We build robot arms in a small factory and sell through dealers, who fit them out for light assembly plants. Their customers now want a six-axis arm with a vacuum gripper on a self-driving base, to fetch parts from benches and carry them away.

1. Travel at 2 m/s on level indoor floors and stop from that speed within 2.5 m. Take 5 % ramps without losing drive.
2. Be no wider than 700 mm, no longer than 950 mm, and weigh no more than 170 kg empty.
3. Carry one standard 600 × 400 mm tote on an open deck 450 to 550 mm above the floor. Rated deck load is 1,800 N, centred within 100 mm of the deck's middle and up to 150 mm above it.
4. The arm carries 5 kg, gripper included, in any attitude. Its joints turn at 180 degrees a second. With the base parked it repeats within 0.2 mm.
5. With the gripper upright, pick parts up to 100 mm high from a 750 mm bench, 750 mm from the arm's turning axis, and set them on the deck.
6. Grip smooth, flat-topped parts from 250 × 180 mm upward.
7. Detect people on every side. In an emergency stop the arm must not fall and the gripper must not let go.
8. The tool face follows ISO 9409-1-50-4-M6. The arm's foot fits our dealers' stands: four M8 on a 132 mm circle and two 8 mm dowels on a 120 mm circle.
9. Work three hours between charges.
10. No cable or hose may run along the outside of the arm.
11. We sell 100 a year, at a middle price for such machines. Dealers must be able to swap faulty units with hand tools.
12. We are a machining and sheet-metal shop with a jobbing foundry nearby. We can't pay for hardened production tooling, and two fitters do all the assembly.

The designer's answer:

**What the loads ask**

1. **Vehicle.** I budget 145 kg empty. With 1,800 N on the deck and a part in the gripper it comes to about 333 kg. A stopping ramp of 1.1 m/s² takes 2²/(2 × 1.1) = 1.8 m and needs 366 N at the floor.
2. **Arm.** Stretched level with the gripper upright, the tool axis lies 911 mm ahead of the shoulder. The 5 kg alone ask 5 × 9.81 × 0.911 = 45 N m. With the arm's own weight I estimate 109 N m. With the gripper level, the part at 1,108 mm asks 42 N m and the gripper about 11, which brings the whole to about 117.

**Where arm and tote share the base**

3. **The arm stands on a pedestal at the rear.** In the middle of the 800 mm base it would leave no room for a 600 mm tote. The pedestal's front is a shallow V. Its point, 212 mm behind the base's centre, clears the foot, whose edge is at 220.5. The sides fall back to 280. Ahead of the point 612 mm of deck remain.
4. **The deck is at 500 mm and the arm plate at 760.** This puts the shoulder at 849 mm. Over a 100 mm part on the bench, the wrist sits at 1,141 mm and the gripper reaches 864 mm from the turning axis. With the arm on the low deck that reach would be 705 mm, too little. The arm controller, 150 mm high, fits under the deck.

**Keeping the drive wheels on the floor**

5. **Two driven wheels and four casters.** The base steers by wheel speed and turns on the spot. Fixed rigidly among casters, a drive wheel at the foot of a 5 % ramp would hang 14 × 350/630 = 7.8 mm clear. So each gearmotor shares a steel rocker with a front caster, and the wheel can drop 11 mm below the casters' line. Rubber buffers end the swing.
6. **One Ø25 cross shaft of 42CrMo4 carries both rockers.** Wheel and caster load each end with about 1,200 N, 65 mm outside the shoulder of its Ø19.9 journal: 78 N m, or 101 MPa. A deck load 100 mm to one side raises one end to about 1,430 N, or 120 MPa. Tripled for the sharp shoulder, that is 360, against the 500 or so that this steel bears in fatigue when quenched and tempered.
7. **Gearmotors.** A stop asks 366 × 0.1/2 = 18.3 N m per wheel against 18 rated, and rolling drag supplies the difference. The peak is 50.

**Six joints from two sizes**

8. **Strain-wave gears, 101:1.** A planetary gear with 3 arcminutes of backlash would let the tool move 0.8 mm. The large motor gives 1.75 × 101 × 0.75 = 132.6 N m at base, shoulder and elbow. The small reducer limits the wrists to 14 N m for long periods and 28 at peak. A crossed-roller bearing in each joint takes the tilting load.
9. **A pin brake with a slip clutch.** A friction brake would hold anywhere but needs a larger magnet. Here a sprung pin drops between six teeth on the motor shaft when power goes. The toothed star slips at 2 × 0.4 × 200 N × 16 mm = 2.56 N m, which is 259 N m at the joint, and so spares pin and gear. The price is some sag: one tooth pitch is 0.6° at the joint. At the shoulder alone that is up to 9.5 mm at the tool with the gripper upright, and the elbow adds to it.
10. **Hollow throughout.** Two power cores and a bus lead run inside the arm from board to board. Only the bus lead, which also carries the tool's 24 V, goes on through the last joint.
11. **Housings are A356 castings, and the links are 6061-T6 tubes.** The upper tube, Ø86 × 3, sees about 18 MPa at the slip torque (259 N m over 14,700 mm³ at its pin holes). Tubes are bonded and pinned. Each joint cap meets its housing on a plane tilted 22.5°. This clears the branch on one side and exposes the drive board on the other.

**Holding the part**

12. **Four Ø50 cups on 164 × 110 mm** cover 214 × 160 mm. At 0.6 bar below atmosphere, with 42 mm of working diameter, they hold 332 N; the part weighs up to 38 N. The pump sits in the gripper, so no air hose runs along the arm. Its 24 V supply bypasses the arm's contactors, so the cups keep their hold in an emergency stop.

**Structure**

13. **The chassis is one A356 sand casting.** Its two tubs leave the middle free for the gearmotors. A weldment would need many brackets and straightening. Ten pillars carry the 6 mm top plate.
14. **The cabinet has a welded frame of 30 × 30 × 2 steel tube**, with skins of 1.5 mm sheet. The 10 mm deck rests on bars 248 mm apart. Even with all 1,800 N on a line at mid-span, a strip 250 mm wide sees 27 MPa.

**Supply, sensing and wiring**

15. A 48 V, 34 Ah battery slides out to the rear once the rear cover is off. It feeds a fused power unit, then the wheel controllers and, through two contactors, the arm controller.
16. Two 275° safety scanners sit at opposite corners and look through a slot that runs round the base. The wheels are released only while the arm is folded.
17. Bought: motors, gears, bearings, encoders, gearmotors, casters, battery, controllers, scanners, cameras, pump and cups.

**Making it at 100 a year**

- Sand cast and milled: chassis, elbow, six joint housings. They need draft and machining stock, but only patterns and core boxes.
- Turned: flanges, motor cans, collars, tubes, pillars, wheels. Rotor shafts and cable tubes are also ground, the cable tubes after hardening.
- Laser cut and bent: skins, brackets, rockers, battery shelf. One bend radius per sheet where possible.
- Milled plate: deck and arm plate.
- Moulded in simple tools: ABS caps, corner covers, noses and wheel arches, with 0.6 to 1° of draft; rubber bands and bumpers.
- Printed in PA12: the pump case.

**Putting it together, and taking it apart**

1. Load motor can, stator, rotor, bearing plate and gear into each housing from the output side, and screw the stack to the ledge.
2. Add output flange, brake, encoders, board and cap.
3. Fit pillars, electronics, cross shaft, rockers, wheels and casters to the chassis, then battery, top plate and covers.
4. Bolt on the frame with four M8. Fit arm controller, wiring, skins, deck, arm plate and rear panel.
5. Build the arm from the base joint outward; its foot goes on once the shoulder joint is screwed up. Bolt the arm down, plug in its one lead behind the rear hatch, and fit the gripper.

Base covers come off by screws reached from outside. A joint's board lies under three screws.

**Check against the brief**

- 2 m/s: met at 48 V; 1,150°/s on Ø200 wheels makes 2.01. For a low battery it isn't shown: the gearmotors' speed there must be asked of their maker.
- Stop within 2.5 m: to be tested. Braking takes 1.8 m and reaction may add 0.3.
- 5 % ramps: met; 7.8 mm of drop needed, 11 available, 8.2 N m per wheel against 18 rated, and 163 N against 400 of grip.
- Size: met; 598 wide over the bumpers and 854 long, from the front stop button to the rear ones.
- Mass: 145 kg estimated; to be weighed.
- Tote and deck height: met; 12 mm to spare lengthwise, deck at 500. The normal folded pose leaves 134 mm under the cups, so a taller tote needs a higher fold, still to be tested.
- 1,800 N on the deck: the plate holds, at 27 MPa against a yield of 240. The frame isn't shown: its front posts stand 147 mm ahead of the nearest pillars, so the bending of the base rails must be worked out. Stability in a stop is to be tested: load and body tip with an estimated 170 N m about the cross shaft, against 289 holding the rear down.
- 5 kg in any attitude: missed for long holds. With the gripper level and the part's centre at the cup lips, the wrists need an estimated 14.7 N m against 14 rated; a thick part asks more. Short moves stay under the 28 peak. The wrists need a stronger reducer, chosen for the thickest part; it makes the arm heavier, so the shoulder's 117 N m must be worked out again against its 132.
- 180°/s: missed on a low battery, and to be tested under load. The large motors already make 44 of the 48 V at that speed and the wrists' 40, so a low battery slows them. The windings of both sizes must suit the lowest battery voltage, which costs more current in boards and leads.
- 0.2 mm repeat: to be tested.
- Bench reach: met, 864 mm. The tote's middle, 389 mm from the axis, is also in reach.
- 250 × 180 mm parts: met; the cups cover 214 × 160.
- People on every side: scanner fields to be tested.
- Emergency stop: with springs a quarter weak the brakes still hold 194 N m against 117 at the shoulder, and 25 against 14.7 at the wrists; the cups hold 332 N against 38. Whether the sag named above counts as falling is still to be asked of the buyer; if so, the star needs more teeth.
- Tool face: met; four M6 and a 6 mm pin hole on a 50 mm circle, spigot 63, recess 31.5. Foot: bolts and dowels met, but the supply socket reaches 28 mm below it and its plug, 28 mm wide, 28 + 35 = 63 mm. So a stand also needs a 30 mm hole in the middle, with room beneath for plug and lead. For stands without them each arm comes with a spacer ring of 6061-T6 to go under the foot, not drawn here. It is 95 mm high, since the plug and the lead's bend take 63 + 24 + 4 = 91, and has a neck of Ø116 with a bore of 80 between two flanges of Ø149. Screws long enough for foot and ring together would not pass under the base joint's branch. So four M8 × 20 hold the lower flange, 8 mm thick, to the stand, and the foot's own four M8 × 20 run into threads in the upper one, 15 mm thick. The ring has an outlet 30 mm wide at its lower edge, two 8 mm dowels on top and holes for the stand's dowels below.
- Three hours: to be tested; 1,630 Wh at about 400 W gives four.
- No outside cables on the arm: met; four short hoses stay on the gripper.
- Hand-tool service: to be tested. Covers, battery and joint boards come off easily, but the wheel controllers sit behind the wheel arches, under the top plate. With the base on blocks, and skirt, side cover, arch and wheel off, they pass out sideways, 167 + 84 + 6 = 257 mm high under a plate at 294, but the 37 mm between are tight for a hand at their plugs, so their leads must be long enough to unplug them outside. The converter lies under the battery shelf, whose middle screws are 400 mm in from either end of the base; a way to reach them must be worked out.
- Price: not costed; bought parts and shop hours must be added up before release.
- Two fitters: not shown; the assembly hours per machine must be worked out for 100 a year.

Weak spots: the drive wheels carry only about a third of the load on the cross shaft. With the deck load toward the rear I estimate 400 N of grip at a friction of 0.6, against the 366 needed, so ramps are taken slowly. Downhill 400 − 163 = 237 N are left and a stop from 2 m/s takes 2.8 m, so the computer slows the base to 1 m/s before a ramp on its map begins; from there a stop takes 1²/(2 × 237/333) = 0.7 m. The safety controller reads speed but no slope, so the scanners' fields always cover the downhill stop, 2.8 + 0.3 = 3.1 m at 2 m/s. Stops downhill are still to be measured, and the scanners' range checked against them. With the two stop buttons at the rear alone, someone in front would have to walk round, so a third looks out through the front panel, on a bracket welded to the frame. It sits below the deck at 440 mm, lower than the usual 600 mm, so its reach must be tried; if it fails, a higher place within reach from the front must be found.

The stronger wrist reducer, the windings for a low battery, the higher fold for taller totes and the spacer ring for stands are not in the model that follows; they hold up its release.

design.py (build123d, millimetres) builds the pieces and their assembly, and ends with product, the parts list, where each made piece names the folder of its shop programs. Its other words: bodies: what moves as one, the first standing still; joins: how the copies of a body hold; joints: a tree, each at 0 in the pose drawn; flexible: thin and springy; stops: copies that meet at the end of a range; couples: gears, screws, belts and cables; rolls: how it runs on the floor; cables: drawn only; order: each copy with the way it comes from, and how far; show: about six seconds of the product at work; along: threaded on before the wire is fixed; carries: the load of its use; yearly: how many are made in a year; spec: the ratings, loads, sizes and flows of such a product; drives: what moves each axis; tools: tool points with their payload. Part 1 of 5:

FILE: design.py
"""X runs across the vehicle, its front is -y, z is up. Pieces of the base and the cabinet are drawn where they stand;
pieces of an arm joint about its axis, with z = 0 at the output face and the branch along +x."""

import math
from collections import defaultdict, namedtuple
from types import SimpleNamespace

from build123d import *


X, Y, Z = Vector(1, 0, 0), Vector(0, 1, 0), Vector(0, 0, 1)
SIDES = (1, -1)
LOW = (Align.CENTER, Align.CENTER, Align.MIN)
LEAD_IN = 0.5
PRESS, BUSH_PRESS, PLAY, BOND, TUBE_BOND, BEARING_FIT, BEARING_BOND = 0.03, 0.07, 0.05, 0.06, 0.1, 0.01, 0.03
PITCH = {2: 0.4, 2.5: 0.45, 3: 0.5, 4: 0.7, 5: 0.8, 6: 1, 8: 1.25, 10: 1.5}
CORE = {2: 1.6, 2.5: 2.05, 3: 2.5, 4: 3.3, 5: 4.2, 6: 5, 8: 6.8, 10: 8.5}
CLEAR = {2.5: 2.9, 3: 3.4, 4: 4.5, 5: 5.5, 6: 6.6, 8: 9, 10: 11}
CAP_HEAD = {2.5: 4.5, 3: 5.5, 4: 7, 5: 8.5, 6: 10, 8: 13, 10: 16}
KEY = {2.5: 2, 3: 2.5, 4: 3, 5: 4, 6: 5, 8: 6, 10: 8}
SUNK_HEAD, SINK = 2.24, 0.2  # ISO 10642: head over thread; depth of the head under the face
CLINCH_HOLE, INSERT_HOLE, INSERT_LENGTH, RIVET_NUT_HOLE = 5.4, 5, 8, 6  # for M4
MOULD_DRAFT, LEAST_DRAFT = 1, 0.6
MOULD_SLOPE, LEAST_SLOPE = math.tan(math.radians(MOULD_DRAFT)), math.tan(math.radians(LEAST_DRAFT))

# Base
WIDTH, LENGTH, BASE_TOP, CORNER = 580, 800, 300, 50
HALF_W, HALF_L = WIDTH / 2, LENGTH / 2
PLATE_T = 6
COVER_TOP = BASE_TOP - PLATE_T
BAND_LOW, SLOT_LOW, SLOT_HIGH, SLOT_DEPTH = 121, 172, 210, 62
COVER_WALL, COVER_RIM, TONGUE_HALF, TONGUE_L, TONGUE_SCREW = 3, 9, 45, 47, (30, 37)
COVER_POST_W, COVER_POST_T, COVER_SCREW_OFF, COVER_SCREW_Z = 40, 12, 14, 201.5  # the covers' screws lie deep in the slot
COVER_SEAM, NOSE_HALF, SIDE_HALF, SIDE_INSET, FACET = 0.5, 118, 222, 9, 12
CHIN_LOW, CHIN_HALF, CHIN_TOP_HALF, CHIN_BEVEL, NOSE_DEPTH = 41, 83, 108, 5, SLOT_DEPTH + COVER_WALL
BROW_DEPTH, BROW_HALF = 10, 93
SCOOP_TOP, SCOOP_FOOT, SCOOP_LIP, CHEEK_SLOPE = (74, 62, SLOT_HIGH), (43, 28, 86), 60, 0.8  # half width, depth, height
CAMERA_WINDOW, CAMERA_AT = (16, 68), (69, 124)
CAMERA, CAMERA_SCREWS, CAMERA_TURN, CAMERA_BACK, CAMERA_SHEET_T = (20, 86, 20), 45, 23, 8.5, 2  # behind the windows
SKIRT_LOW, SKIRT_KNEE, SKIRT_FOOT_HALF, SKIRT_RETURN, SIDE_T = 36, 125, 195, 24, 2
BUMPER_T, BUMPER_H, BUMPER_Z, BUMPER_LEG = 9, 20, 289, 116
LAMP, LAMP_X, LAMP_Y, LAMP_Z = (44, 23, 6), 160, 275, 234
LIGHT_H, LIGHT_T, LIGHT_TOE, LIGHT_Z, LIGHT_LENGTHS = 25, 5, 44, 185, (436, 96, 60, 30)
LIGHT_LEAD, SIDE_LIGHT_LEAD, NOSE_LIGHT_LEAD = 32, 140, 94
SENSOR_D, SENSOR_IN, SENSOR_TILT = 8, 15, 35
SCANNER_AT, SCANNER_BODY, SCANNER_LOW, SCANNER_NECK, SCANNER_TOP, SCANNER_SCREWS = (238, -348), 92, 176, 216, 256, 30
BRACKET_T, BRACKET_W = 3, 46

# Chassis and running gear
DRAFT, STOCK = 2, 2.5
SHELF_LOW, SHELF_TOP, SHELF_HALF, SHELF_END = 159, 167, 272, 205
FRONT_HALF, PAD_HALF, PAD_END, SHELF_TIP, WHEEL_BAY = 128, 246, 358, 329, (177, 96)
RIB_X, RIB_T, RIB_H, RIB_FRONT, RIB_REAR = 122, 7, 38, -98, 73
EAR_RIB_T, EAR_RIB_LOW, EAR_RIB_ROOTS, EAR_PILLAR = 9, 130, (262, 294), (170, 312)
TUB_HALF, TUB_WALL, TUB_LOW, TUB_GAP, TUB_END, TUB_TAPER = 103, 7, 43.8, 62, 320, (215, 255, 80)
POST_X, POST_YS, STUD_YS, PILLAR_D, PILLAR_SEAT = 124, (-188, 255), (-115, 90), 22, 1.5
WHEEL_D, WHEEL_W, WHEEL_X, TYRE_T, WHEEL_WEB, WHEEL_HUB, AXLE_D, KEY_W = 200, 38, 200, 10, 8, 23, 20, 6
AXLE_Z = WHEEL_D / 2
ARCH_GAP, ARCH_WALL, ARCH_XS, ARCH_FOOT, ARCH_FOOT_T = 8, 2, (175, 224.5), 114, 3
MOTOR_D, MOTOR_L, MOTOR_NOSE_D, MOTOR_PCD = 80, 125, 50, 70
PIVOT_Y, PIVOT_D, CROSS_D, BUSH_D, BUSH_L, BUSH_PLAY, HUB_PCD = -190, 20, 25, 24, 50, 0.3, 48  # the body stands on the cross shaft and the rear casters
PIVOT_PLAY = 0.1  # before the bush is pressed into its hub, which closes its bore
ROCKER_X, ROCKER_T, ROCKER_BEND, ROCKER_LOW, ROCKER_TOP = 133, 8, 12, 50, 136
ROCKER_PAD_END = PIVOT_Y  # the caster's pad runs back over the hub, which takes its twist
ROCKER_SWING = (-2.7, 4.8)  # a drive wheel drops 11 below the line of its casters, or rises 20: a sill of 20, or the foot of a 7 % ramp
BUFFER_D, BUFFER_H, BUFFER_STUD, FRONT_BUFFER, REAR_BUFFER_Y = 30, 15, 7, (168, -300), 62
CASTER_X, CASTER_Y, CASTER_TOP, CASTER_D, CASTER_W, CASTER_TRAIL, CASTER_HOLES, CASTER_PLATE = 195, 315, 145, 125, 32, 35, (34, 26), 4
BATTERY, BATTERY_Y, BATTERY_R, BATTERY_LUG, BATTERY_PLAY = (204, 546, 76), 30, 4, (22, 6), 0.5
TRAY_T, TRAY_FRONT, TRAY_GUIDE, TRAY_STOP_HALF, TRAY_HOOK = 3, -286, 22, 50, 20

# Cabinet
DECK_TOP, DECK_T, PEDESTAL_TOP, ARM_PLATE_T, BEVEL = 500, 10, 760, 15, 6
DECK_LOW, ARM_PLATE_LOW = DECK_TOP - DECK_T, PEDESTAL_TOP - ARM_PLATE_T
PEDESTAL_SIDE, PEDESTAL_CREASE, DECK_TONGUE = 280, 212, 35
SKIN_T, SEAM_HALF, SKIN_GAP, FOOT_FLANGE, HEAD_FLANGE, RELIEF = 1.5, 220, 1.5, 38, 19, 2
BUTTON_AT, BUTTON_DISH, BUTTON_DEPTH, PANEL_HOLE = (-172, 312), 60, 6, 22.5
TUBE, TUBE_WALL, RAIL_W, RAIL_T, BEARER_T = 30, 2, 40, 8, 10  # frame
PEDESTAL_POST_YS, DECK_POST_YS = (295, HALF_L - SKIN_T - TUBE / 2), (-335, -222, 180)
RAIL_FRONT, RAIL_REAR, BEARER_REAR, HEAD_FRONT = -356, HALF_L - SKIN_T, PEDESTAL_POST_YS[0] - TUBE / 2, 272
MIDDLE_TIE_Z, DIN_Y, DIN_Z, CARRIER_H, FRAME_SHEET_T = 490, 260, 560, 50, 4  # the DIN rail lies 138.5 ahead of the rear panel
FAN, FAN_X, FAN_Z, FAN_HOLES, STOP_X, STOP_Z, VENT_Z = 80, 52, 352, 71.5, 180, 690, 690  # rear panel
STOP_BRACKET, LEGEND_D = (216, 70, 14), 60  # outer edge, height and leg; the yellow plate behind a stop button
FRONT_STOP_Z, FRONT_STOP_LEG = 440, 60  # its bracket reaches back to a deck post
HATCH_W, HATCH_H, HATCH_Z, HATCH_LAP = 180, 324, 570, (18, 10)  # the opening, and how far the hatch overlaps it
CONTROLS = {1: ("Reset button", "Mode switch", "Service socket", "Antenna"), -1: ("Main switch", "Brake release switch", "Sounder", "Charging socket")}
CONTROL_Z, CONTROL_PITCH, CONTROL_L = 615, 45, 34  # a column under each rear stop button

# Arm
ARM_Y, UPPER_ARM, FOREARM, SHOULDER_ANGLE, ELBOW_ANGLE = 295, 425, 392, 36, 97
FOOT_D, FOOT_H, FOOT_RIM, FOOT_PCD = 149, 24, 8, 132
FOOT_BORE, FOOT_RECESS, FOOT_PLATE_T, FOOT_PLATE_PCD, ARM_PLUG_HOLE = 88, (108, 6), 2, 97, 25
ROUND_PLUG_D, ROUND_PLUG_L, ROUND_PLUG_THREAD, FOOT_SOCKET_L, FOOT_SOCKET_BACK, ARM_LEAD_D = 20, 35, 10, 32, 12, 7
UPPER_TUBE_D, FORE_TUBE_D, ARM_TUBE_WALL, TUBE_SEAT, COLLAR_H, WRIST_COLLAR_H = 86, 75, 3, 20, 30, 6
ELBOW_OFFSET, ELBOW_REACH, ELBOW_END_D, ELBOW_NECK, ELBOW_FULLNESS = 56.5, 68, 77, 13, 0.8
SEAM_TILT, CROWN_TILT, CAP_WALL, CAP_GAP, CAP_BEAD, BAND_T = 22.5, 7, 2.5, 1.1, (0.5, 4), 1.5
GASKET_T, BAND_GRIP = 1.5, 0.6  # the cap squeezes its foam by a third; the band is stretched onto its seat
SPACER_H, UPPER_SPACER_H, BOARD_T, STAR_T, STAR_LIFT, RING_H, END_WALL = 22, 6, 1.6, 2, 5.5, 3, 8.5  # the rings pass 3.3 under the board, whose parts there are 2.5 high
CLUTCH_WASHER_T, CLIP_T, CLIP_SLOT, CLIP_LAND, WAVE_WASHER_H, FLAT_DEPTH, CAM_FLAT, TUBE_SEAL_H = 1, 1.2, 1.3, 2, 1.5, 0.9, 0.6, 3
CAM_FLAT_PLAY = 0.1  # at each flat, so that the ground seat alone centres the wave generator
TUBE_BEARING_FLOAT = 0.5  # the cable tube's shoulder places its bearing, whose outer ring floats in the rotor shaft
LINING_T, LINING_FRICTION, CLUTCH_TRAVEL = 0.5, 0.4, 3.5
SPACER_ANGLES, BRAKE_ANGLE, HEAD_ANGLE, LUG_X, LUG_Y = (60, 180, 300), 120, 240, 5, 7.5
BRAKE_PIN_D, BRAKE_STROKE, CABLE_HOLE, PLATE_HOLE, CABLE_BUSH_L = 4, 3, 22, 40, 7
SHELF_HOLE_AT, PLATE_HOLE_AT, TUB_HOLE_AT, CAMERA_HOLE_Z = (154, 95), (185, 218), (120, 130), 75
GROMMET_GRIP, LEAD_GRIP = 0.8, 0.3  # oversize of the rubber grommets
TOOL_H, TOOL_D, TOOL_PCD, TOOL_RECESS, TOOL_NOSE, TOOL_NOSE_L = 35, 75, 50, 31.5, 63, 6.5  # ISO 9409-1-50-4-M6
TOOL_SOCKET_PITCH, TOOL_SOCKET_FLAT = 0.5, (13, 0.8)  # the M8 x 0.5 of an M8 panel socket, and the spot face that its collar seals on

# Joint sizes. Outside: barrel, branch, the blend between them
LARGE = SimpleNamespace(
    name="Large", d=118, wall=4, branch_d=116, branch_z=65, branch_x=71, blend=14, seam=36, crown=66, crown_r=11, ring=4, band=11.5,
    bore=110, socket=102, socket_depth=11, spigot_bore=88, m=4, screws=8, radial_l=12, radial_z=-5.8, web=7, ledge=8.5,
    spline_d=85, spline_bore=64, spline_h=14, roller_bore=68, roller_d=88, roller_h=20, hat=3.5, cam_h=10,
    inner_pcd=77, outer_pcd=102, inner_count=16, outer_count=12, inner_l=30, outer_l=40, plate=4, can_d=91,
    stator_d=85, stator_bore=54, stator_h=27, stack=16, shaft=25, shaft_bore=15, rotor_bore=32,
    bearing=(25, 37, 7), split=29, seal=(25, 32, 4), tube=12, tube_bearing=(12, 18, 4), tube_seal=19, star_d=44, clip_d=23.9, clutch=200, lining=(36, 28),
    spacer_r=36, board_d=92, board_flat=39, board_hole=16, lead_r=34, lead_hole=8, lead_guard=1, power_d=1.8, phase_d=2.2,
    plug=(9, 2.5), tube_plugs=(20, -14), branch_plugs=((30, 19), (38, -14)), motor_plug=35,
    rated=132, peak=150, motor="85 x 16, 48 V, 1.75 N m, 0.14 N m/A", gear=25)  # rated: 101 x 0.75 of the motor's; peak: the controller's limit
SMALL = SimpleNamespace(
    name="Small", d=76, wall=3.5, branch_d=75, branch_z=47, branch_x=47.5, blend=9, seam=24, crown=57, crown_r=9, ring=3, band=9.3,
    bore=70, socket=64, socket_depth=9, spigot_bore=52, m=3, screws=6, radial_l=10, radial_z=-4.8, web=5, ledge=6.5,
    spline_d=50, spline_bore=36.4, spline_h=9, roller_bore=38, roller_d=55, roller_h=15, hat=2.5, cam_h=7,
    inner_pcd=44, outer_pcd=64, inner_count=8, outer_count=8, inner_l=20, outer_l=30, plate=3, can_d=55,
    stator_d=50, stator_bore=31, stator_h=17, stack=8, shaft=20, shaft_bore=12.5, rotor_bore=24,
    bearing=(20, 27, 4), split=23.5, seal=(20, 26, 3), tube=10, tube_bearing=(10, 15, 4), tube_seal=15, star_d=34, clip_d=19, clutch=35, lining=(26, 21.5),
    spacer_r=21.5, board_d=62, board_flat=23, board_hole=12, lead_r=20.8, lead_hole=5, lead_guard=9, power_d=1.4, phase_d=1.2,
    plug=(2.5, 1.2), tube_plugs=(10, -11), branch_plugs=((22.2, 11.2), (20.5, -10.2)), motor_plug=22.5,
    rated=14, peak=28, motor="50 x 8, 48 V, 0.3 N m, 0.125 N m/A", gear=14)  # rated: what the reducer bears for long
for j in (LARGE, SMALL):  # heights along the axis, from the output face
    j.mouth = j.ring + 0.2
    j.roller_z = j.web + j.spline_h
    j.hat_z = j.roller_z + j.roller_h
    j.plate_z = j.hat_z + j.hat
    j.can_z = j.plate_z + j.plate
    j.ledge_z = j.can_z + j.plate
    j.stator_z = j.can_z + 3.5
    j.stack_z = j.stator_z + (j.stator_h - j.stack) / 2
    j.end_z = j.stator_z + j.stator_h + 1.5
    j.back_z = j.end_z + END_WALL
    j.star_z = j.back_z + STAR_LIFT
    j.lining_zs = j.star_z - LINING_T, j.star_z + STAR_T
    j.washer_zs = j.lining_zs[0] - CLUTCH_WASHER_T, j.lining_zs[1] + LINING_T
    j.clip_z = j.washer_zs[1] + CLUTCH_WASHER_T
    j.ring_z, j.ring_d = j.clip_z + CLIP_T + CLIP_LAND, j.star_d - 6
    j.shaft_z, j.shaft_end, j.nose = j.web + 1.5, j.ring_z + RING_H, j.shaft - 2
    j.board_z = j.back_z + SPACER_H
    j.boss_z = j.board_z + BOARD_T + UPPER_SPACER_H
    j.shelf_z = j.can_z - j.bearing[2] - WAVE_WASHER_H
    j.seal_z = j.shelf_z - 1.5 - j.seal[2]
    j.groove_d = j.branch_d - 2 * BAND_T
    j.land = j.bore - 0.6
RATIO, JOINT_SPEED, PAYLOAD, GRIPPER_KG = 101, 180, 5, 1.15
SIGNAL_PLUG, BUS_D, RIM_PLUG_IN = (2.5, 1.5), 2, 5  # a plug's length outside its socket, and its leads' height over the board
TOOL_MODULE, TOOL_MODULE_X = (16, 30, 8), 17

# Gripper, down from the tool face
COUPLING_H, PUMP_CASE_D, PUMP_CASE_H, MANIFOLD_H, SPIDER_T = 14, 83, 96, 22, 5
CASE_SCREW_R, FLUTE_D, FLUTE_TOP, FLUTE_DEPTH, MANIFOLD_SCREW_R, VALVE_R = 32.5, 9, 12, 1.4, 34, 24
COUPLING_BORE, SPIDER_WINDOW = 25, 54
CUP_X, CUP_Y, CUP_D, CUP_H, HOLDER_D, HOLDER_H, KNOB_H, STEM_H = 82, 55, 50, 38, 42, 26, 16, 8
CUP_R, CUP_ANGLE = math.hypot(CUP_X, CUP_Y), math.degrees(math.atan2(CUP_Y, CUP_X))
CUP_ANGLES = (CUP_ANGLE, 180 - CUP_ANGLE, 180 + CUP_ANGLE, -CUP_ANGLE)
MANIFOLD_Z = -COUPLING_H - PUMP_CASE_H
SPIDER_Z = MANIFOLD_Z - MANIFOLD_H
CUP_LIP_Z = SPIDER_Z - SPIDER_T - HOLDER_H - STEM_H - CUP_H


# ---------------------------------------------------------------- Features that many pieces share

def polar(r, angle, z=0):
    return Vector(r * math.cos(math.radians(angle)), r * math.sin(math.radians(angle)), z)


def spaced(count, start=0):
    return [start + k * 360 / count for k in range(count)]


def outline(points, plane=Plane.XY):
    """A face through corners (x, y) or (x, y, radius)."""
    with BuildSketch() as sketch:
        with BuildLine():
            Polyline(*[p[:2] for p in points], close=True)
        make_face()
        for x, y, r in (p for p in points if len(p) > 2):
            fillet(sketch.vertices().sort_by_distance((x, y, 0))[0], r)
    face = sketch.face()
    return plane * (face if face.normal_at().Z > 0 else -face)


def rounded(w, h, r):
    return outline([(-w / 2, -h / 2, r), (w / 2, -h / 2, r), (w / 2, h / 2, r), (-w / 2, h / 2, r)])


def both_sides(points):
    """The whole outline from its +x half."""
    return [*points, *[(-p[0], *p[1:]) for p in reversed(points) if p[0]]]


def tapered(corners, z, height, mode=Mode.ADD, plane=Plane.XY, draft=DRAFT):
    """A convex or stepped outline, counter-clockwise, that shrinks by the draft as it leaves z."""
    inset, flat, top = abs(height) * math.tan(math.radians(draft)), [Vector(p[:2]) for p in corners], []
    for k, p in enumerate(corners):
        a, b = (flat[k] - flat[k - 1]).normalized(), (flat[(k + 1) % len(flat)] - flat[k]).normalized()
        q = flat[k] + Z.cross(a + b) * inset / (1 + a.dot(b))
        top.append((q.X, q.Y, *[r - math.copysign(inset, a.cross(b).Z) for r in p[2:]]))
    add(Solid.make_loft([outline(c, plane.offset(h)).outer_wire() for c, h in ((corners, z), (top, z + height))], ruled=True), mode=mode)


def level(z):
    return Plane.XY.offset(z)


Round = namedtuple("Round", "outer inner")  # two rows of (diameter, z), z rising; a third number is the radius of an arc to that point


def stepped(z, *steps):
    """From z on, each step is (diameter, z at its end)."""
    starts = [z, *[end for _, end in steps]]
    return [p for start, (d, end) in zip(starts, steps) for p in ((d, start), (d, end))]


def chamfered(shape, size=LEAD_IN):
    """The two rows with a lead-in on every square outside corner."""
    loop = [*shape.outer, *reversed(shape.inner)]
    flat = [Vector(p[0] / 2, p[1]) for p in loop]
    out = []
    for k, point in enumerate(loop):
        back, on = flat[k - 1] - flat[k], flat[(k + 1) % len(loop)] - flat[k]
        c = min(size, round(min(back.length, on.length) / 2.5, 1))
        if point[0] and c and on.normalized().cross(back.normalized()).Z > 0.999:
            out.append([(2 * q.X, q.Y) for q in (flat[k] + back.normalized() * c, flat[k] + on.normalized() * c)])
        else:
            out.append([point])
    count = len(shape.outer)
    return Round(sum(out[:count], []), sum(out[count:], [])[::-1])


def spin(shape, size=LEAD_IN, mode=Mode.ADD):
    """Revolves a turned section about z."""
    outer, inner = chamfered(shape, size)
    loop = [*outer, *reversed(inner)]
    with BuildSketch(Plane.XZ) as section:
        with BuildLine():
            for a, b in zip(loop, loop[1:] + loop[:1]):
                ends = (a[0] / 2, a[1]), (b[0] / 2, b[1])
                RadiusArc(*ends, b[2]) if len(b) > 2 else Line(*ends)
        make_face()
    revolve(section.sketch, Axis.Z, mode=mode)


def ring(outside, bore, z0, z1):
    return Round(stepped(z0, (outside, z1)), stepped(z0, (bore, z1)))


def rod(at, along, d, length, mode=Mode.ADD):
    extrude(Face(Wire.make_circle(d / 2, Plane(at, z_dir=along))), length, dir=along, mode=mode)


def flared(at, d, height, slope, mode=Mode.ADD):
    """A round post that grows by the slope as it rises."""
    add(Solid.make_cone(d / 2, d / 2 + height * slope, height, Plane(at)), mode=mode)


def block(x0, x1, y0, y1, z0, z1, radius=0, mode=Mode.ADD):
    corners = [(x, y, radius) if radius else (x, y) for x, y in ((x0, y0), (x1, y0), (x1, y1), (x0, y1))]
    extrude(outline(corners, level(z0)), z1 - z0, mode=mode)


# d and depth: the drill. tap: thread and its length. sink: countersink. recess: counterbore and its depth. fine: the pitch of a fine thread.
Bore = namedtuple("Bore", "at along d depth through tap tap_depth sink recess reamed fine", defaults=(True, 0, 0, 0, None, False, 0))


def plain(at, along, d, depth, **more):
    return Bore(Vector(at), Vector(along), d, depth, **more)


def cleared(at, along, m, depth, recess=0):
    return plain(at, along, CLEAR[m], depth, recess=(CAP_HEAD[m] + (1 if m < 8 else 2), recess) if recess else None)


def sunk(at, along, m, depth):
    return plain(at, along, CLEAR[m], depth, sink=SUNK_HEAD * m + 2 * SINK)


def tapped(at, along, m, length, blind=False):
    return plain(at, along, CORE[m], length + blind * 1.6 * PITCH[m], through=not blind, tap=m, tap_depth=length)


def bore_shape(b):
    r = b.d / 2
    rows = [(b.tap / 2 or r, 0)]
    if b.sink:
        rows = [(b.sink / 2, 0), (r, b.sink / 2 - r)]
    if b.recess:
        rows = [(b.recess[0] / 2, 0), (b.recess[0] / 2, b.recess[1]), (r, b.recess[1])]
    if b.through:
        rows += [(rows[-1][0], b.depth), (0, b.depth)]
    else:
        rows += [(b.tap / 2, b.tap_depth), (r, b.tap_depth)] * bool(b.tap) + [(r, b.depth), (0, b.depth + r / math.tan(math.radians(59)))]
    section = Face(Wire.make_polygon([(0, 0, 0), *[(x, 0, z) for x, z in rows]]))
    return Plane(b.at, z_dir=b.along) * Solid.revolve(section, 360, Axis.Z)


def drill(bores):
    add([bore_shape(b) for b in bores], mode=Mode.SUBTRACT)


def seat(b):
    """Where the screw of a clearance hole sits."""
    return Plane(b.at + b.along * (SINK if b.sink else b.recess[1] if b.recess else 0), z_dir=-b.along).location


def point(frame, p):
    return (frame * Pos(Vector(p))).position


def way(frame, v):
    return point(frame, v) - frame.position


def moved(bores, place):
    turn = Location((0, 0, 0), place.orientation)
    return [b._replace(at=(place * Pos(b.at)).position, along=(turn * Pos(b.along)).position) for b in bores]


def under(bores, m, length, blind=False):
    """The threads that the screws of these clearance holes run into."""
    return [tapped(b.at + b.along * b.depth, b.along, m, length, blind) for b in bores]


# A flange leaves its panel along a to b, to the right of that line; a positive angle folds it toward the panel's normal.
Flange = namedtuple("Flange", "a b angle radius length flanges", defaults=((),))
Sheet = namedtuple("Sheet", "t plane corners flanges bores windows", defaults=((), (), ()))


def flange_frame(f):
    """In the parent panel: x across the bend, y along it, from a."""
    run = (Vector(f.b) - Vector(f.a)).normalized()
    return Plane(f.a, x_dir=(run.Y, -run.X, 0), z_dir=Z).location


def flange_width(f):
    return math.dist(f.a, f.b)


def bend_axis_height(f, t):
    return t + f.radius if f.angle > 0 else -f.radius


def flange_turn(f, t):
    h = bend_axis_height(f, t)
    return Pos(0, 0, h) * Rot(0, -f.angle, 0) * Pos(0, 0, -h)


def panel_face(corners, t, flanges, windows=()):
    """A flat panel (corners, or a face), with its windows (a face, or x, y, width, height, radius) and a relief beside each flange."""
    with BuildSketch() as panel:
        add(corners if isinstance(corners, Face) else outline(corners))
        for f in flanges:
            relief = max(RELIEF, t)
            with Locations(flange_frame(f) * Pos(0, -relief)):
                Rectangle(2 * t + 1, flange_width(f) + 2 * relief, align=Align.MIN, mode=Mode.SUBTRACT)
        if windows:
            add([w if isinstance(w, Face) else Pos(w[0], w[1]) * rounded(*w[2:]) for w in windows], mode=Mode.SUBTRACT)
    return panel.faces().sort_by(SortBy.AREA)[-1]


def flange_face(f, t):
    return panel_face([(0, 0), (f.length, 0), (f.length, flange_width(f)), (0, flange_width(f))], t, f.flanges)


def fold(sheet):
    """Extrudes the first panel, then bend and panel of each flange."""
    extrude(sheet.plane * panel_face(sheet.corners, sheet.t, sheet.flanges, sheet.windows), sheet.t, dir=sheet.plane.z_dir)
    todo = [(sheet.plane.location, f) for f in sheet.flanges]
    for parent, f in todo:
        root, w = parent * flange_frame(f), flange_width(f)
        edge = root * Face(Wire.make_polygon([(0, 0, 0), (0, w, 0), (0, w, sheet.t), (0, 0, sheet.t)]))
        hinge = Axis((0, 0, bend_axis_height(f, sheet.t)), (0, -math.copysign(1, f.angle), 0)).located(root)
        revolve(edge, hinge, abs(f.angle))
        panel = root * flange_turn(f, sheet.t)
        extrude(panel * flange_face(f, sheet.t), sheet.t, dir=Plane(panel).z_dir)
        todo += [(panel, child) for child in f.flanges]
    if sheet.bores:
        drill(sheet.bores)


# ---------------------------------------------------------------- Arm joints

def socket_frame(j):
    """The branch's mouth, z outward: an output flange or a collar sits here."""
    return Plane((j.branch_x, 0, j.branch_z), x_dir=Z, z_dir=X).location


def seam_plane(j, lift=0):
    return Plane((0, 0, j.branch_z + j.seam + lift), x_dir=Y, z_dir=Z.rotate(Axis.Y, -SEAM_TILT))


def socket_screws(j, d=None):
    r = (d or j.groove_d) / 2
    return [sunk(polar(r, a, j.radial_z), polar(-1, a), j.m, r - j.socket / 2 + 1) for a in spaced(j.screws, 180 / j.screws)]


def spigot_threads(j):
    return [tapped(polar(j.socket / 2, a, j.radial_z), polar(-1, a), j.m, (j.socket - j.spigot_bore) / 2 + 0.5) for a in spaced(j.screws, 180 / j.screws)]


def inner_screws(j, z=0, depth=None):
    return [cleared(polar(j.inner_pcd / 2, a, z), Z, j.m, depth or j.web) for a in spaced(j.inner_count)]


def outer_screws(j, z, depth):
    return [cleared(polar(j.outer_pcd / 2, a, z), Z, j.m, depth) for a in spaced(j.outer_count, 180 / j.outer_count)]


def socket_cuts(j):
    """The bore for a spigot, and the seat of the band that covers its screws."""
    bore = Round([(j.socket, -j.socket_depth), (j.socket, -LEAD_IN), (j.socket + 2 * LEAD_IN, 0)], stepped(-j.socket_depth, (0, 0)))
    with BuildPart() as cuts:
        spin(bore, 0)
        spin(ring(j.branch_d + 2 * j.blend, j.groove_d, -j.band, 0), 0)
    return cuts.part


def housing_bores(j):
    ledge = under(outer_screws(j, j.can_z, j.plate), j.m, j.ledge)
    return ledge + moved(socket_screws(j), socket_frame(j))


def housing_skin(j, stock=0):
    """Barrel and branch flow into each other."""
    with BuildPart() as skin:
        rod((0, 0, -j.d), Z, j.d, 3 * j.d)
        rod((0, 0, j.branch_z), X, j.branch_d, j.d)
        fillet(skin.edges().filter_by(GeomType.BSPLINE), j.blend)
        split(bisect_by=level(j.mouth - stock), keep=Keep.TOP)
        split(bisect_by=seam_plane(j, stock), keep=Keep.BOTTOM)
        split(bisect_by=Plane.YZ.offset(j.branch_x + stock), keep=Keep.BOTTOM)
    return skin.part


def housing_room(j, stock=0, past=1):
    """The barrel's bore with the ledge that the drive screws to, and the branch behind its socket"""
    ledge_top = j.ledge_z + j.ledge
    with BuildPart() as room:
        rod((0, 0, j.branch_z), X, j.branch_d - 2 * j.wall, j.branch_x - j.socket_depth + 1.2)
        rod((0, 0, 0), Z, j.d, ledge_top, Mode.SUBTRACT)
        rod((j.branch_x - j.socket_depth + 1, 0, j.branch_z), X, j.socket - 3, j.socket_depth - 1 + past)
        top = j.branch_z + j.seam + j.d / 2 * math.tan(math.radians(SEAM_TILT)) + past
        bores = stepped(j.mouth - past, (j.bore - 2 * stock, j.ledge_z - stock), (j.can_d + 1 - 2 * stock, ledge_top), (j.d - 2 * j.wall - stock / 5, top))
        spin(Round(bores, stepped(j.mouth - past, (0, top))), 0)
    return room.part


def make_housing(j):
    with BuildPart() as housing:
        add(housing_skin(j))
        add(housing_room(j), mode=Mode.SUBTRACT)
        add(socket_frame(j) * socket_cuts(j), mode=Mode.SUBTRACT)
        spin(Round([(j.bore + 2 * LEAD_IN, j.mouth), (j.bore, j.mouth + LEAD_IN)], stepped(j.mouth, (0, j.mouth + LEAD_IN))), 0, Mode.SUBTRACT)
        drill(housing_bores(j))
    return housing.part


def cap_dome(j, inset):
    lowest = j.branch_z + j.seam - j.d / 2 * math.tan(math.radians(SEAM_TILT))
    with BuildPart() as dome:
        flared((0, 0, lowest - 4), j.d - 2 * inset, j.d, -MOULD_SLOPE)
        split(bisect_by=Plane((0, 0, j.branch_z + j.crown - inset), z_dir=Z.rotate(Axis.Y, -CROWN_TILT)), keep=Keep.BOTTOM)
        fillet(dome.faces().sort_by(Axis.Z)[-1].edges(), j.crown_r - inset)
    return dome.part


def cap_screws(j):
    return [cleared(polar(j.spacer_r, a, j.boss_z + 3), -Z, 3, 3) for a in SPACER_ANGLES]


def cap_room(j):
    with BuildPart() as room:
        add(cap_dome(j, CAP_WALL))
        for a in SPACER_ANGLES:
            flared(polar(j.spacer_r, a, j.boss_z), 9, 30, MOULD_SLOPE, Mode.SUBTRACT)
    return room.part


def make_cap(j):
    pilot = j.d / 2 - j.wall - 0.5
    with BuildPart() as barrel:
        spin(ring(j.d + 10, 2 * pilot, 0, 2 * j.d), 0)
        split(bisect_by=seam_plane(j, CAP_GAP), keep=Keep.BOTTOM)
    with BuildPart() as ribs:  # their ends centre the cap in the barrel
        for a in SPACER_ANGLES:
            top, low = j.branch_z + j.crown + 10, seam_plane(j).origin.Z + polar(pilot, a).X * math.tan(math.radians(SEAM_TILT)) - 6
            root = 0.7 + (top - low) * LEAST_SLOPE
            tapered([(pilot - 0.7 - root, -root), (j.d, -root), (j.d, root), (pilot - 0.7 - root, root)], top, low - top, plane=Plane.XY.rotated((0, 0, a)), draft=LEAST_DRAFT)
        add(cap_dome(j, 1), mode=Mode.INTERSECT)
        add(barrel.part, mode=Mode.SUBTRACT)
        split(bisect_by=seam_plane(j, -2.5), keep=Keep.TOP)
    with BuildPart() as cap:
        add(cap_dome(j, -CAP_BEAD[0]))
        split(bisect_by=seam_plane(j, CAP_GAP + CAP_BEAD[1]), keep=Keep.BOTTOM)  # the bead along the seam
        add(cap_dome(j, 0))
        add(cap_room(j), mode=Mode.SUBTRACT)
        split(bisect_by=seam_plane(j, CAP_GAP), keep=Keep.TOP)
        add(ribs.part)
        for b in cap_screws(j):
            flared(b.at, CAP_HEAD[3] + 1, 30, MOULD_SLOPE, Mode.SUBTRACT)
        drill(cap_screws(j))
    return cap.part


def seam_oval(d):
    """Where the seam's plane cuts a barrel of that diameter, in eight arcs."""
    spots = [(p.X, p.Y / math.cos(math.radians(SEAM_TILT))) for p in (polar(d / 2, a) for a in [*spaced(16), 0])]
    return Face(Wire([Edge.make_three_point_arc(*spots[k:k + 3]) for k in range(0, 16, 2)]))


def cap_gasket_sheet(j):
    return Sheet(GASKET_T, Plane.XY, seam_oval(j.d - 0.6), windows=[seam_oval(j.d - 2 * j.wall)])


def make_cap_gasket(j):  # closed-cell foam, self-adhesive below, drawn unsqueezed
    with BuildPart() as gasket:
        fold(cap_gasket_sheet(j))
    return gasket.part


def output_bore(j):
    """Seat of the cable tube, and the pilot of the circular spline."""
    return (j.tube, j.web), (j.spline_d + PLAY, j.web + 1.5)


def output_flange_section(j):
    end = LEAD_IN - j.socket_depth
    return Round(stepped(end, (j.socket - PLAY, 0), (j.land, j.web + 1.5)), stepped(end, (j.spigot_bore, 0), *output_bore(j)))


def make_output_flange(j):
    with BuildPart() as flange:
        spin(output_flange_section(j))
        drill(inner_screws(j) + spigot_threads(j))
    return flange.part


def foot_section():
    j = LARGE
    outer = [(FOOT_D, -FOOT_H), (FOOT_D, FOOT_RIM - FOOT_H), (j.d + 2, -3), (j.d + 2, 0), *stepped(0, (j.land, j.web + 1.5))]
    return Round(outer, stepped(-FOOT_H, (FOOT_RECESS[0], FOOT_RECESS[1] - FOOT_H), (FOOT_BORE, 0), *output_bore(j)))


def foot_bolts():
    return [cleared(polar(FOOT_PCD / 2, a, 0), -Z, 8, FOOT_H, recess=FOOT_H - FOOT_RIM) for a in spaced(4, 45)]


def foot_dowels():
    return [plain(polar(FOOT_PCD / 2 - 6, a, -FOOT_H), Z, 8.05, 9, through=False, reamed=True) for a in (90, 270)]


FOOT_PLATE_Z = FOOT_RECESS[1] - FOOT_H - FOOT_PLATE_T


def foot_plate_screws():
    return [cleared(polar(FOOT_PLATE_PCD / 2, a, FOOT_PLATE_Z), Z, 3, FOOT_PLATE_T) for a in spaced(3)]


def foot_bores():
    return inner_screws(LARGE) + foot_bolts() + foot_dowels() + under(foot_plate_screws(), 3, 7, blind=True)


def make_foot():
    with BuildPart() as foot:
        spin(foot_section())
        drill(foot_bores())
    return foot.part


def foot_plate_sheet():
    socket = plain(Z * FOOT_PLATE_Z, Z, PANEL_HOLE, FOOT_PLATE_T)
    return Sheet(FOOT_PLATE_T, level(FOOT_PLATE_Z), Face(Wire.make_circle(FOOT_RECESS[0] / 2 - 0.3)), bores=[socket, *foot_plate_screws()])


def make_foot_plate():  # shuts the foot, and carries the socket at which the arm's cores end
    with BuildPart() as plate:
        fold(foot_plate_sheet())
    return plate.part


def bearing_plate_section(j):
    return Round(stepped(j.seal_z, (j.bearing[1] + 6, j.plate_z), (j.bore - PLAY, j.can_z)),
                 stepped(j.seal_z, (j.seal[1], j.seal_z + j.seal[2]), (j.split + 1, j.shelf_z), (j.bearing[1], j.can_z)))


def make_bearing_plate(j):
    with BuildPart() as plate:
        spin(bearing_plate_section(j))
        drill(outer_screws(j, j.plate_z, j.plate))
    return plate.part


def motor_can_section(j):
    return Round(stepped(j.can_z, (j.bore - PLAY, j.ledge_z), (j.can_d, j.back_z)),
                 stepped(j.can_z, (j.stator_d + BOND, j.stack_z + j.stack), (j.stator_d - 3, j.end_z), (j.bearing[1] + BEARING_BOND, j.end_z + j.bearing[2]), (j.split + 1, j.back_z)))


def brake_frame(j):
    return Rot(0, 0, BRAKE_ANGLE) * Pos(j.star_d / 2 + 0.5, 0, j.back_z)


def head_frame(j):
    return Rot(0, 0, HEAD_ANGLE) * Pos(j.star_d / 2 + 0.5, 0, j.back_z)


def lug_screws():
    return [cleared((LUG_X, s * LUG_Y, 2), -Z, 2.5, 2) for s in SIDES]


def make_lead_bush(j):  # its collar keeps the motor's leads from the brake star
    return make_turned(-END_WALL, (j.lead_hole + LEAD_GRIP, 0), (j.lead_hole + 1.2, j.lead_guard), bore=2.6 * j.phase_d)


def motor_can_bores(j):
    spacers = [tapped(polar(j.spacer_r, a, j.back_z), -Z, 3, 5.8, blind=True) for a in SPACER_ANGLES]
    lugs = under(moved(lug_screws(), brake_frame(j)) + moved(lug_screws(), head_frame(j)), 2.5, 5, blind=True)
    lead = plain((j.lead_r, 0, j.back_z), -Z, j.lead_hole, END_WALL)
    return [cleared(b.at, -Z, j.m, j.plate) for b in outer_screws(j, j.ledge_z, 0)] + spacers + lugs + [lead]


def make_motor_can(j):
    with BuildPart() as can:
        spin(motor_can_section(j))
        drill(motor_can_bores(j))
    return can.part


def rotor_seats(j):
    """Ground: for the wave generator, for seal and front bearing, for rear bearing and star. Diameter, from, to."""
    cam_end = j.shaft_z + j.cam_h
    return (j.nose + PRESS, j.shaft_z, cam_end), (j.shaft + BEARING_FIT, cam_end, j.can_z), (j.shaft + BEARING_FIT, j.end_z, j.ring_z)


def rotor_flats(j):
    """Two pairs: one drives the wave generator, one the clutch washers. Across, from, to."""
    return (j.nose - 2 * CAM_FLAT, j.shaft_z, j.shaft_z + j.cam_h), (j.shaft - 2 * FLAT_DEPTH, j.washer_zs[0] - 1, j.ring_z)


def clip_groove(j):  # DIN 471
    return j.clip_d, j.clip_z + CLIP_T - CLIP_SLOT, j.clip_z + CLIP_T


def rotor_shaft_section(j, stock=0):
    (cam, front, rear), shoulder = [(d + stock, end) for d, _, end in rotor_seats(j)], j.split - 0.7
    outer = stepped(j.shaft_z, cam, front, (shoulder, j.stack_z - 3), (j.rotor_bore + 3, j.stack_z),
                    (j.rotor_bore - BOND, j.stack_z + j.stack), (shoulder, j.end_z), rear, (j.nose - BOND, j.shaft_end))
    floor = j.shaft_end - j.tube_bearing[2] - TUBE_BEARING_FLOAT
    return Round(outer, stepped(j.shaft_z, (j.tube_seal, j.shaft_z + TUBE_SEAL_H), (j.shaft_bore, floor), (j.tube_bearing[1], j.shaft_end)))


def make_rotor_shaft(j):
    with BuildPart() as shaft:
        spin(rotor_shaft_section(j))
        spin(ring(j.shaft + 2, *clip_groove(j)), 0, Mode.SUBTRACT)
        for across, low, high in rotor_flats(j):
            for s in SIDES:
                block(s * across / 2, s * j.shaft, -j.shaft, j.shaft, low, high, mode=Mode.SUBTRACT)
    return shaft.part


def cable_tube_seats(j):
    """Hardened and ground: for the output flange, the tube seal, the tube bearing and the encoder ring. Diameter, from, to."""
    shoulder, end = j.shaft_end - j.tube_bearing[2], j.shaft_end + RING_H + 0.5
    return (j.tube - BOND, 0, j.web), (j.tube + 1, j.web, shoulder), (j.tube + BEARING_FIT, shoulder, j.shaft_end), (j.tube - BOND, j.shaft_end, end)


def cable_tube_section(j, stocks=(0, 0, 0, 0)):
    seats = [(d + stock, end) for (d, _, end), stock in zip(cable_tube_seats(j), stocks)]
    return Round(stepped(0, *seats[:3]) + stepped(j.shaft_end + 0.5, seats[3]), stepped(0, (j.tube - 2, seats[3][1])))


def make_cable_tube(j):  # brings the output angle back to the board
    with BuildPart() as tube:
        spin(cable_tube_section(j), 0.3)
    return tube.part


def brake_star_sheet(j):
    """The teeth widen outward, so that a flank lies along the pin and can't wedge it out."""
    root, tip = j.star_d / 2 - 3.5, j.star_d / 2 - 0.4
    corners = [(p.X, p.Y) for a in spaced(6, 30) for p in (polar(root, a - 7), polar(tip, a - 8.5), polar(tip, a + 8.5), polar(root, a + 7), polar(root, a + 30))]
    return Sheet(STAR_T, level(j.star_z), corners, windows=[Face(Wire.make_circle(j.shaft / 2 + 0.15))])


def make_brake_star(j):  # the solenoid's pin drops between its teeth when power goes
    with BuildPart() as star:
        fold(brake_star_sheet(j))
    return star.part


def clutch_washer_sheet(j):
    with BuildSketch() as eye:
        Circle(j.shaft / 2 + 0.15)
        Rectangle(rotor_flats(j)[1][0] + 0.3, 2 * j.shaft, mode=Mode.INTERSECT)
    return Sheet(CLUTCH_WASHER_T, Plane.XY, Face(Wire.make_circle(j.lining[0] / 2)), windows=[eye.face()])


def make_clutch_washer(j):
    """Two, keyed to the shaft; a spring squeezes the star's dry linings between them. The star slips at 260 N m at the joint (small: 34), over twice
    what the loaded arm asks, and so spares pin and reducer. The spring's travel keeps its force within a quarter over all the stack's tolerances"""
    with BuildPart() as washer:
        fold(clutch_washer_sheet(j))
    return washer.part


def seam_ring_sheet(j):
    return Sheet(j.ring, Plane.XY, j.d - 1, bores=[plain((0, 0, 0), Z, j.bore, j.ring)])


def make_seam_ring(j):
    with BuildPart() as slide:
        spin(ring(j.d - 1, j.bore, 0, j.ring), 0)
    return slide.part


def make_seam_band(j):
    with BuildPart() as band:
        spin(ring(j.branch_d - BAND_GRIP, j.groove_d - BAND_GRIP, 0.1 - j.band, -0.1), 0)
    return band.part


def board_holes(j):
    return [plain(polar(j.spacer_r, a), Z, 3.2, BOARD_T) for a in SPACER_ANGLES]


Plug = namedtuple("Plug", "mouth angle length height")  # the leads leave the socket's mouth at that angle, through a plug so long, so high over the board


def board_plugs(j):
    """All sockets lie flat on top of the board, open to a finger once the cap is off, with room for their plugs in front."""
    (power_y, bus_y), (power, bus), rim = j.tube_plugs, j.branch_plugs, j.board_d / 2 - RIM_PLUG_IN
    return {"tube power": Plug(Y * power_y, 270, *j.plug), "tube bus": Plug(Y * bus_y, 90, *SIGNAL_PLUG),
            "branch power": Plug(Vector(power), 0, *j.plug), "branch bus": Plug(Vector(bus), 0, *SIGNAL_PLUG), "motor": Plug(X * j.motor_plug, 0, *j.plug),
            "brake": Plug(polar(rim, BRAKE_ANGLE), BRAKE_ANGLE, *SIGNAL_PLUG), "encoder": Plug(polar(rim, HEAD_ANGLE), HEAD_ANGLE, *SIGNAL_PLUG)}


def make_drive_board(j):
    with BuildPart() as board:
        with BuildSketch():
            Circle(j.board_d / 2)
            Circle(j.board_hole / 2, mode=Mode.SUBTRACT)
            with Locations((j.board_flat, 0)):
                Rectangle(j.board_d, j.board_d, align=(Align.MIN, Align.CENTER), mode=Mode.SUBTRACT)
        extrude(amount=BOARD_T)
        pegs = [plain(plug.mouth - polar(4.6, plug.angle), Z, 3, BOARD_T) for name, plug in board_plugs(j).items() if "power" in name and j is LARGE]
        drill(board_holes(j) + pegs)
    return board.part


# ---------------------------------------------------------------- Arm links

# The tubes are bonded on their spigots with epoxy. Two flush pins at each end clock them, and would bear the peak torque alone
TUBE_PIN_D, TUBE_PIN_L, TUBE_PIN_SINK = 4, 8, 0.2


def pin_holes(d, z, depth):
    return [plain(polar(d / 2, a, z), polar(-1, a), TUBE_PIN_D, depth, reamed=True) for a in spaced(2, 90)]


def spigot_pin_holes(d, z):
    return pin_holes(d - 2 * ARM_TUBE_WALL, z, 6.5)


def tube_spigot(d):
    return d - 2 * ARM_TUBE_WALL - TUBE_BOND


def upper_collar_section():
    j, end, top = LARGE, LEAD_IN - LARGE.socket_depth, COLLAR_H + TUBE_SEAT
    outer = [*stepped(end, (j.socket - PLAY, 0), (j.land, j.mouth), (j.branch_d, 8)), (UPPER_TUBE_D, COLLAR_H, 34), *stepped(COLLAR_H, (tube_spigot(UPPER_TUBE_D), top))]
    return Round(outer, [(j.spigot_bore, end), (j.spigot_bore, 8), (UPPER_TUBE_D - 18, COLLAR_H - 4), (UPPER_TUBE_D - 18, top)])


def upper_collar_bores():
    return spigot_threads(LARGE) + spigot_pin_holes(UPPER_TUBE_D, COLLAR_H + TUBE_SEAT / 2)


def make_upper_collar():
    with BuildPart() as collar:
        spin(upper_collar_section())
        drill(upper_collar_bores())
    return collar.part


def wrist_collar_section():
    j, end, top = SMALL, LEAD_IN - SMALL.socket_depth, WRIST_COLLAR_H + TUBE_SEAT
    outer = stepped(end, (j.socket - PLAY, 0), (j.land, j.mouth), (FORE_TUBE_D, WRIST_COLLAR_H), (tube_spigot(FORE_TUBE_D), top))
    return Round(outer, stepped(end, (j.spigot_bore, j.mouth), (FORE_TUBE_D - 18, top)))


def wrist_collar_bores():
    return spigot_threads(SMALL) + spigot_pin_holes(FORE_TUBE_D, WRIST_COLLAR_H + TUBE_SEAT / 2)


def make_wrist_collar():
    with BuildPart() as collar:
        spin(wrist_collar_section())
        drill(wrist_collar_bores())
    return collar.part


UPPER_TUBE = (UPPER_TUBE_D, UPPER_ARM - 2 * (LARGE.branch_x + COLLAR_H))
FORE_TUBE = (FORE_TUBE_D, FOREARM - ELBOW_REACH - SMALL.branch_x - WRIST_COLLAR_H)


def arm_tube_section(d, length):
    bore, seat_end = d - 2 * ARM_TUBE_WALL, TUBE_SEAT + 1
    return Round(stepped(0, (d, length)), stepped(0, (bore, seat_end), (bore - 1, length - seat_end), (bore, length)))


def arm_tube_bores(d, length):
    return [b for z in (TUBE_SEAT / 2, length - TUBE_SEAT / 2) for b in pin_holes(d, z, ARM_TUBE_WALL + 1)]


def make_arm_tube(d, length):
    with BuildPart() as tube:
        spin(arm_tube_section(d, length))
        drill(arm_tube_bores(d, length))
    return tube.part


ELBOW_END = Plane((ELBOW_REACH, 0, -ELBOW_OFFSET), x_dir=Z, z_dir=X)


def elbow_bend(inset):
    """Circles that turn from the joint's face to the forearm's axis."""
    r, end_r, rings = LARGE.branch_d / 2, ELBOW_END_D / 2, []
    for k in range(5):
        c, s = math.sin((4 - k) * math.pi / 8), math.sin(k * math.pi / 8)
        throat = Vector(ELBOW_REACH - (ELBOW_REACH - r) * c, 0, -ELBOW_NECK - (ELBOW_OFFSET - end_r - ELBOW_NECK) * s)
        full = (c ** (2 / ELBOW_FULLNESS) + s ** (2 / ELBOW_FULLNESS)) ** (-ELBOW_FULLNESS / 2)
        back = Vector(ELBOW_REACH - (ELBOW_REACH + r) * c * full, 0, -ELBOW_NECK - (ELBOW_OFFSET + end_r - ELBOW_NECK) * s * full)
        across = throat - back
        rings.append(Face(Wire.make_circle(across.length / 2 - inset, Plane((throat + back) / 2, x_dir=across, z_dir=Y.cross(across)))))
    return rings


def elbow_skin(stock=0):
    with BuildPart() as skin:
        loft(elbow_bend(0))
        rod((0, 0, stock), -Z, LARGE.branch_d, ELBOW_NECK + stock)
        rod(ELBOW_END.origin, X, tube_spigot(FORE_TUBE_D) + 2 * stock, TUBE_SEAT + stock)
    return skin.part


def elbow_room(past=1):
    with BuildPart() as room:
        loft(elbow_bend(LARGE.wall + 0.5))
        block(ELBOW_REACH - 5, ELBOW_REACH + 1, -50, 50, -110, -ELBOW_NECK - 1, mode=Mode.SUBTRACT)
        rod((0, 0, past), -Z, LARGE.socket - 3, ELBOW_NECK + past + 1)
        rod(ELBOW_END.origin - X * 8, X, FORE_TUBE_D - 18, TUBE_SEAT + 8 + past)
    return room.part


def elbow_bores():
    return socket_screws(LARGE) + moved(spigot_pin_holes(FORE_TUBE_D, TUBE_SEAT / 2), ELBOW_END.location)


def make_elbow():
    with BuildPart() as elbow:
        add(elbow_skin())
        add(elbow_room(), mode=Mode.SUBTRACT)
        add(socket_cuts(LARGE), mode=Mode.SUBTRACT)
        drill(elbow_bores())
    return elbow.part


TOOL_FLOOR = 13


def tool_flange_section():
    j = SMALL
    return Round(stepped(-TOOL_H, (TOOL_NOSE, TOOL_NOSE_L - TOOL_H), (TOOL_D, 0)),
                 stepped(-TOOL_H, (TOOL_RECESS, 6 - TOOL_H), (14, TOOL_FLOOR - TOOL_H), (j.socket - 5, -j.socket_depth), (j.socket, 0)))


def tool_face_bores():
    pin = plain(polar(TOOL_PCD / 2, 90, -TOOL_H), Z, 6, 7.5, through=False, reamed=True)
    return [tapped(polar(TOOL_PCD / 2, a, -TOOL_H), Z, 6, TOOL_FLOOR) for a in spaced(4, 45)] + [pin]


def tool_socket_bore():
    return tapped((TOOL_SOCKET_FLAT[1] - TOOL_D / 2, 0, -16), X, 8, 8)._replace(d=8 - TOOL_SOCKET_PITCH, fine=TOOL_SOCKET_PITCH)


def tool_module_screws():
    h = TOOL_MODULE[2]
    return [cleared((TOOL_MODULE_X, s * 10, TOOL_FLOOR - TOOL_H + h), -Z, 2.5, h, recess=h - 2) for s in SIDES]

def tool_flange_bores():
    return [*socket_screws(SMALL, TOOL_D), tool_socket_bore(), *under(tool_module_screws(), 2.5, 5, blind=True)]


def make_tool_flange():
    with BuildPart() as flange:
        spin(tool_flange_section())
        rod(tool_socket_bore().at, -X, *TOOL_SOCKET_FLAT, Mode.SUBTRACT)
        drill(tool_face_bores() + tool_flange_bores())
    return flange.part


# ---------------------------------------------------------------- Vacuum gripper
# Four cups at 0.6 bar under the air hold 330 N. Every thread that air passes is set with sealant.

def coupling_section():
    return Round(stepped(-COUPLING_H, (TOOL_D, 0), (TOOL_RECESS - PLAY, 4)), stepped(-COUPLING_H, (COUPLING_BORE, 4)))


def coupling_bolts():
    return [cleared(polar(TOOL_PCD / 2, a, -COUPLING_H), Z, 6, COUPLING_H, recess=6.5) for a in spaced(4, 45)]


def coupling_pin():
    return plain(polar(TOOL_PCD / 2, 90, 0), -Z, 6.05, 7.5, through=False, reamed=True)


def case_screws():
    return [cleared(polar(CASE_SCREW_R, a, -COUPLING_H - FLUTE_TOP), Z, 4, FLUTE_TOP) for a in spaced(4, 22.5)]


def coupling_bores():
    return [*coupling_bolts(), *under(case_screws(), 4, COUPLING_H), coupling_pin()]


def make_coupling():
    with BuildPart() as coupling:
        spin(coupling_section())
        drill(coupling_bores())
    return coupling.part


def manifold_screws(z, depth):
    return [cleared(polar(MANIFOLD_SCREW_R, a, z), Z, 4, depth) for a in spaced(4)]


def make_pump_case():
    top, shoulder, waist = -COUPLING_H, -COUPLING_H - 38, -COUPLING_H - 20
    outer = [(PUMP_CASE_D, MANIFOLD_Z), (PUMP_CASE_D, shoulder), (TOOL_D, waist), (TOOL_D, top)]
    inner = [(PUMP_CASE_D - 6, MANIFOLD_Z), (PUMP_CASE_D - 6, shoulder), (TOOL_D - 6, waist), (TOOL_D - 6, top - 4), (50, top - 4), (50, top)]
    with BuildPart() as case:
        spin(Round(outer, inner))
        for b in case_screws():
            angle = math.degrees(math.atan2(b.at.Y, b.at.X))
            with Locations(Rot(0, 0, angle) * Pos(CASE_SCREW_R, 0, MANIFOLD_Z)):
                add(extrude(outline([(-6.5, -6.5, 6), (7.5, -6.5), (7.5, 6.5), (-6.5, 6.5, 6)]), PUMP_CASE_H, mode=Mode.PRIVATE))
        for b in manifold_screws(MANIFOLD_Z, 0):
            rod(b.at, Z, 11, 14)
        spin(Round([(PUMP_CASE_D + 10, MANIFOLD_Z), (PUMP_CASE_D + 10, top)], outer), 0, Mode.SUBTRACT)
        for b in case_screws():  # flutes, down which the driver reaches the screws
            with Locations(Rot(0, 0, math.degrees(math.atan2(b.at.Y, b.at.X))) * Pos(CASE_SCREW_R, 0, MANIFOLD_Z)):
                flute = [(-FLUTE_D / 2, -FLUTE_D / 2, 4), (15, -FLUTE_D / 2), (15, FLUTE_D / 2), (-FLUTE_D / 2, FLUTE_D / 2, 4)]
                add(extrude(outline(flute), PUMP_CASE_H - FLUTE_TOP, mode=Mode.PRIVATE), mode=Mode.SUBTRACT)
        for a in spaced(4, 67.5):  # shallow flutes between them
            with Locations(Rot(0, 0, a) * Pos(PUMP_CASE_D / 2 - FLUTE_DEPTH, 0, MANIFOLD_Z)):
                add(extrude(outline([(0, -FLUTE_D / 2), (5, -FLUTE_D / 2), (5, FLUTE_D / 2), (0, FLUTE_D / 2)]), waist - MANIFOLD_Z, mode=Mode.PRIVATE), mode=Mode.SUBTRACT)
        drill(case_screws() + [plain(b.at, Z, INSERT_HOLE, INSERT_LENGTH + 2) for b in manifold_screws(MANIFOLD_Z, 0)])
        drill([plain((0, PUMP_CASE_D / 2, shoulder - 8 * k), -Y, 4, 5) for k in (1, 2, 3)])  # exhaust
    return case.part


def manifold_section():
    return Round([(PUMP_CASE_D - 8, SPIDER_Z), (PUMP_CASE_D, SPIDER_Z + 4), (PUMP_CASE_D, MANIFOLD_Z)], stepped(SPIDER_Z, (0, MANIFOLD_Z)))


def manifold_ports():
    return [tapped(polar(PUMP_CASE_D / 2, a, MANIFOLD_Z - 11), polar(-1, a), 5, 7, blind=True) for a in CUP_ANGLES]


def manifold_galleries():
    """From the hose fittings to the port under the pump."""
    return [plain(b.at, b.along, 3, PUMP_CASE_D / 2 - 3.7, through=False) for b in manifold_ports()]


def manifold_top_ports():
    side = [tapped(polar(VALVE_R, a, MANIFOLD_Z), -Z, 5, 6.5, blind=True)._replace(depth=13) for a in CUP_ANGLES[1::2]]
    return [tapped((0, 0, MANIFOLD_Z), -Z, 10, 9, blind=True)._replace(depth=15), *side]


def manifold_bores():
    return manifold_top_ports() + [cleared(b.at, -Z, 4, MANIFOLD_H) for b in manifold_screws(MANIFOLD_Z, 0)]


def make_manifold():
    with BuildPart() as manifold:
        spin(manifold_section())
        drill(manifold_bores() + manifold_ports())
        drill(manifold_galleries())
    return manifold.part


def spider_sheet():
    corners = []
    for a in CUP_ANGLES:
        arm = [(38, -11), (CUP_R + 15, -11, 10), (CUP_R + 15, 11, 10), (38, 11)]
        corners += [(*tuple(Vector(p[:2]).rotate(Axis.Z, a))[:2], *p[2:]) for p in arm]
        corners += [tuple(polar(43, 90 * round(a / 90 + 0.5)))[:2]]
    low = SPIDER_Z - SPIDER_T
    cups = [plain(polar(r, a, low), Z, 10.5, SPIDER_T) for a in CUP_ANGLES for r in (CUP_R, CUP_R - 22)]
    return Sheet(SPIDER_T, level(low), corners, bores=manifold_screws(low, SPIDER_T) + cups, windows=[Face(Wire.make_circle(SPIDER_WINDOW / 2))])


def make_spider():  # each cup has two places on its arm
    with BuildPart() as spider:
        fold(spider_sheet())
    return spider.part


def cup_holder_section():
    return Round([(18, -HOLDER_H), (HOLDER_D, -9), (HOLDER_D, 0)], stepped(-HOLDER_H, (10, 0)))


def make_cup_holder():  # tapped M10 through
    with BuildPart() as holder:
        spin(cup_holder_section())
    return holder.part


def holder_knob_section():
    return Round([(HOLDER_D, 0), (HOLDER_D, 5), (20, KNOB_H)], stepped(0, (10.5, KNOB_H)))


def make_holder_knob():
    with BuildPart() as knob:
        spin(holder_knob_section())
    return knob.part


# ---------------------------------------------------------------- Chassis and running gear

REAR_CASTERS = [Vector(s * CASTER_X, CASTER_Y, CASTER_TOP) for s in SIDES]
POSTS = [Vector(s * POST_X, y, COVER_TOP) for s in SIDES for y in POST_YS]
STUDS = [Vector(s * x, y, COVER_TOP) for s in SIDES for x, y in (*[(POST_X, y) for y in STUD_YS], EAR_PILLAR)]
STOP_POSTS = [Vector(s * FRONT_BUFFER[0], FRONT_BUFFER[1], COVER_TOP) for s in SIDES]
PILLAR_LOW = SHELF_TOP - PILLAR_SEAT
BATTERY_FRONT, BATTERY_REAR, BATTERY_LOW = BATTERY_Y - BATTERY[1] / 2, BATTERY_Y + BATTERY[1] / 2, SHELF_TOP + TRAY_T
BUFFER_X = ROCKER_X + ROCKER_T / 2
GATE_EDGE = SHELF_HALF - 2  # milled, where the casting was gated
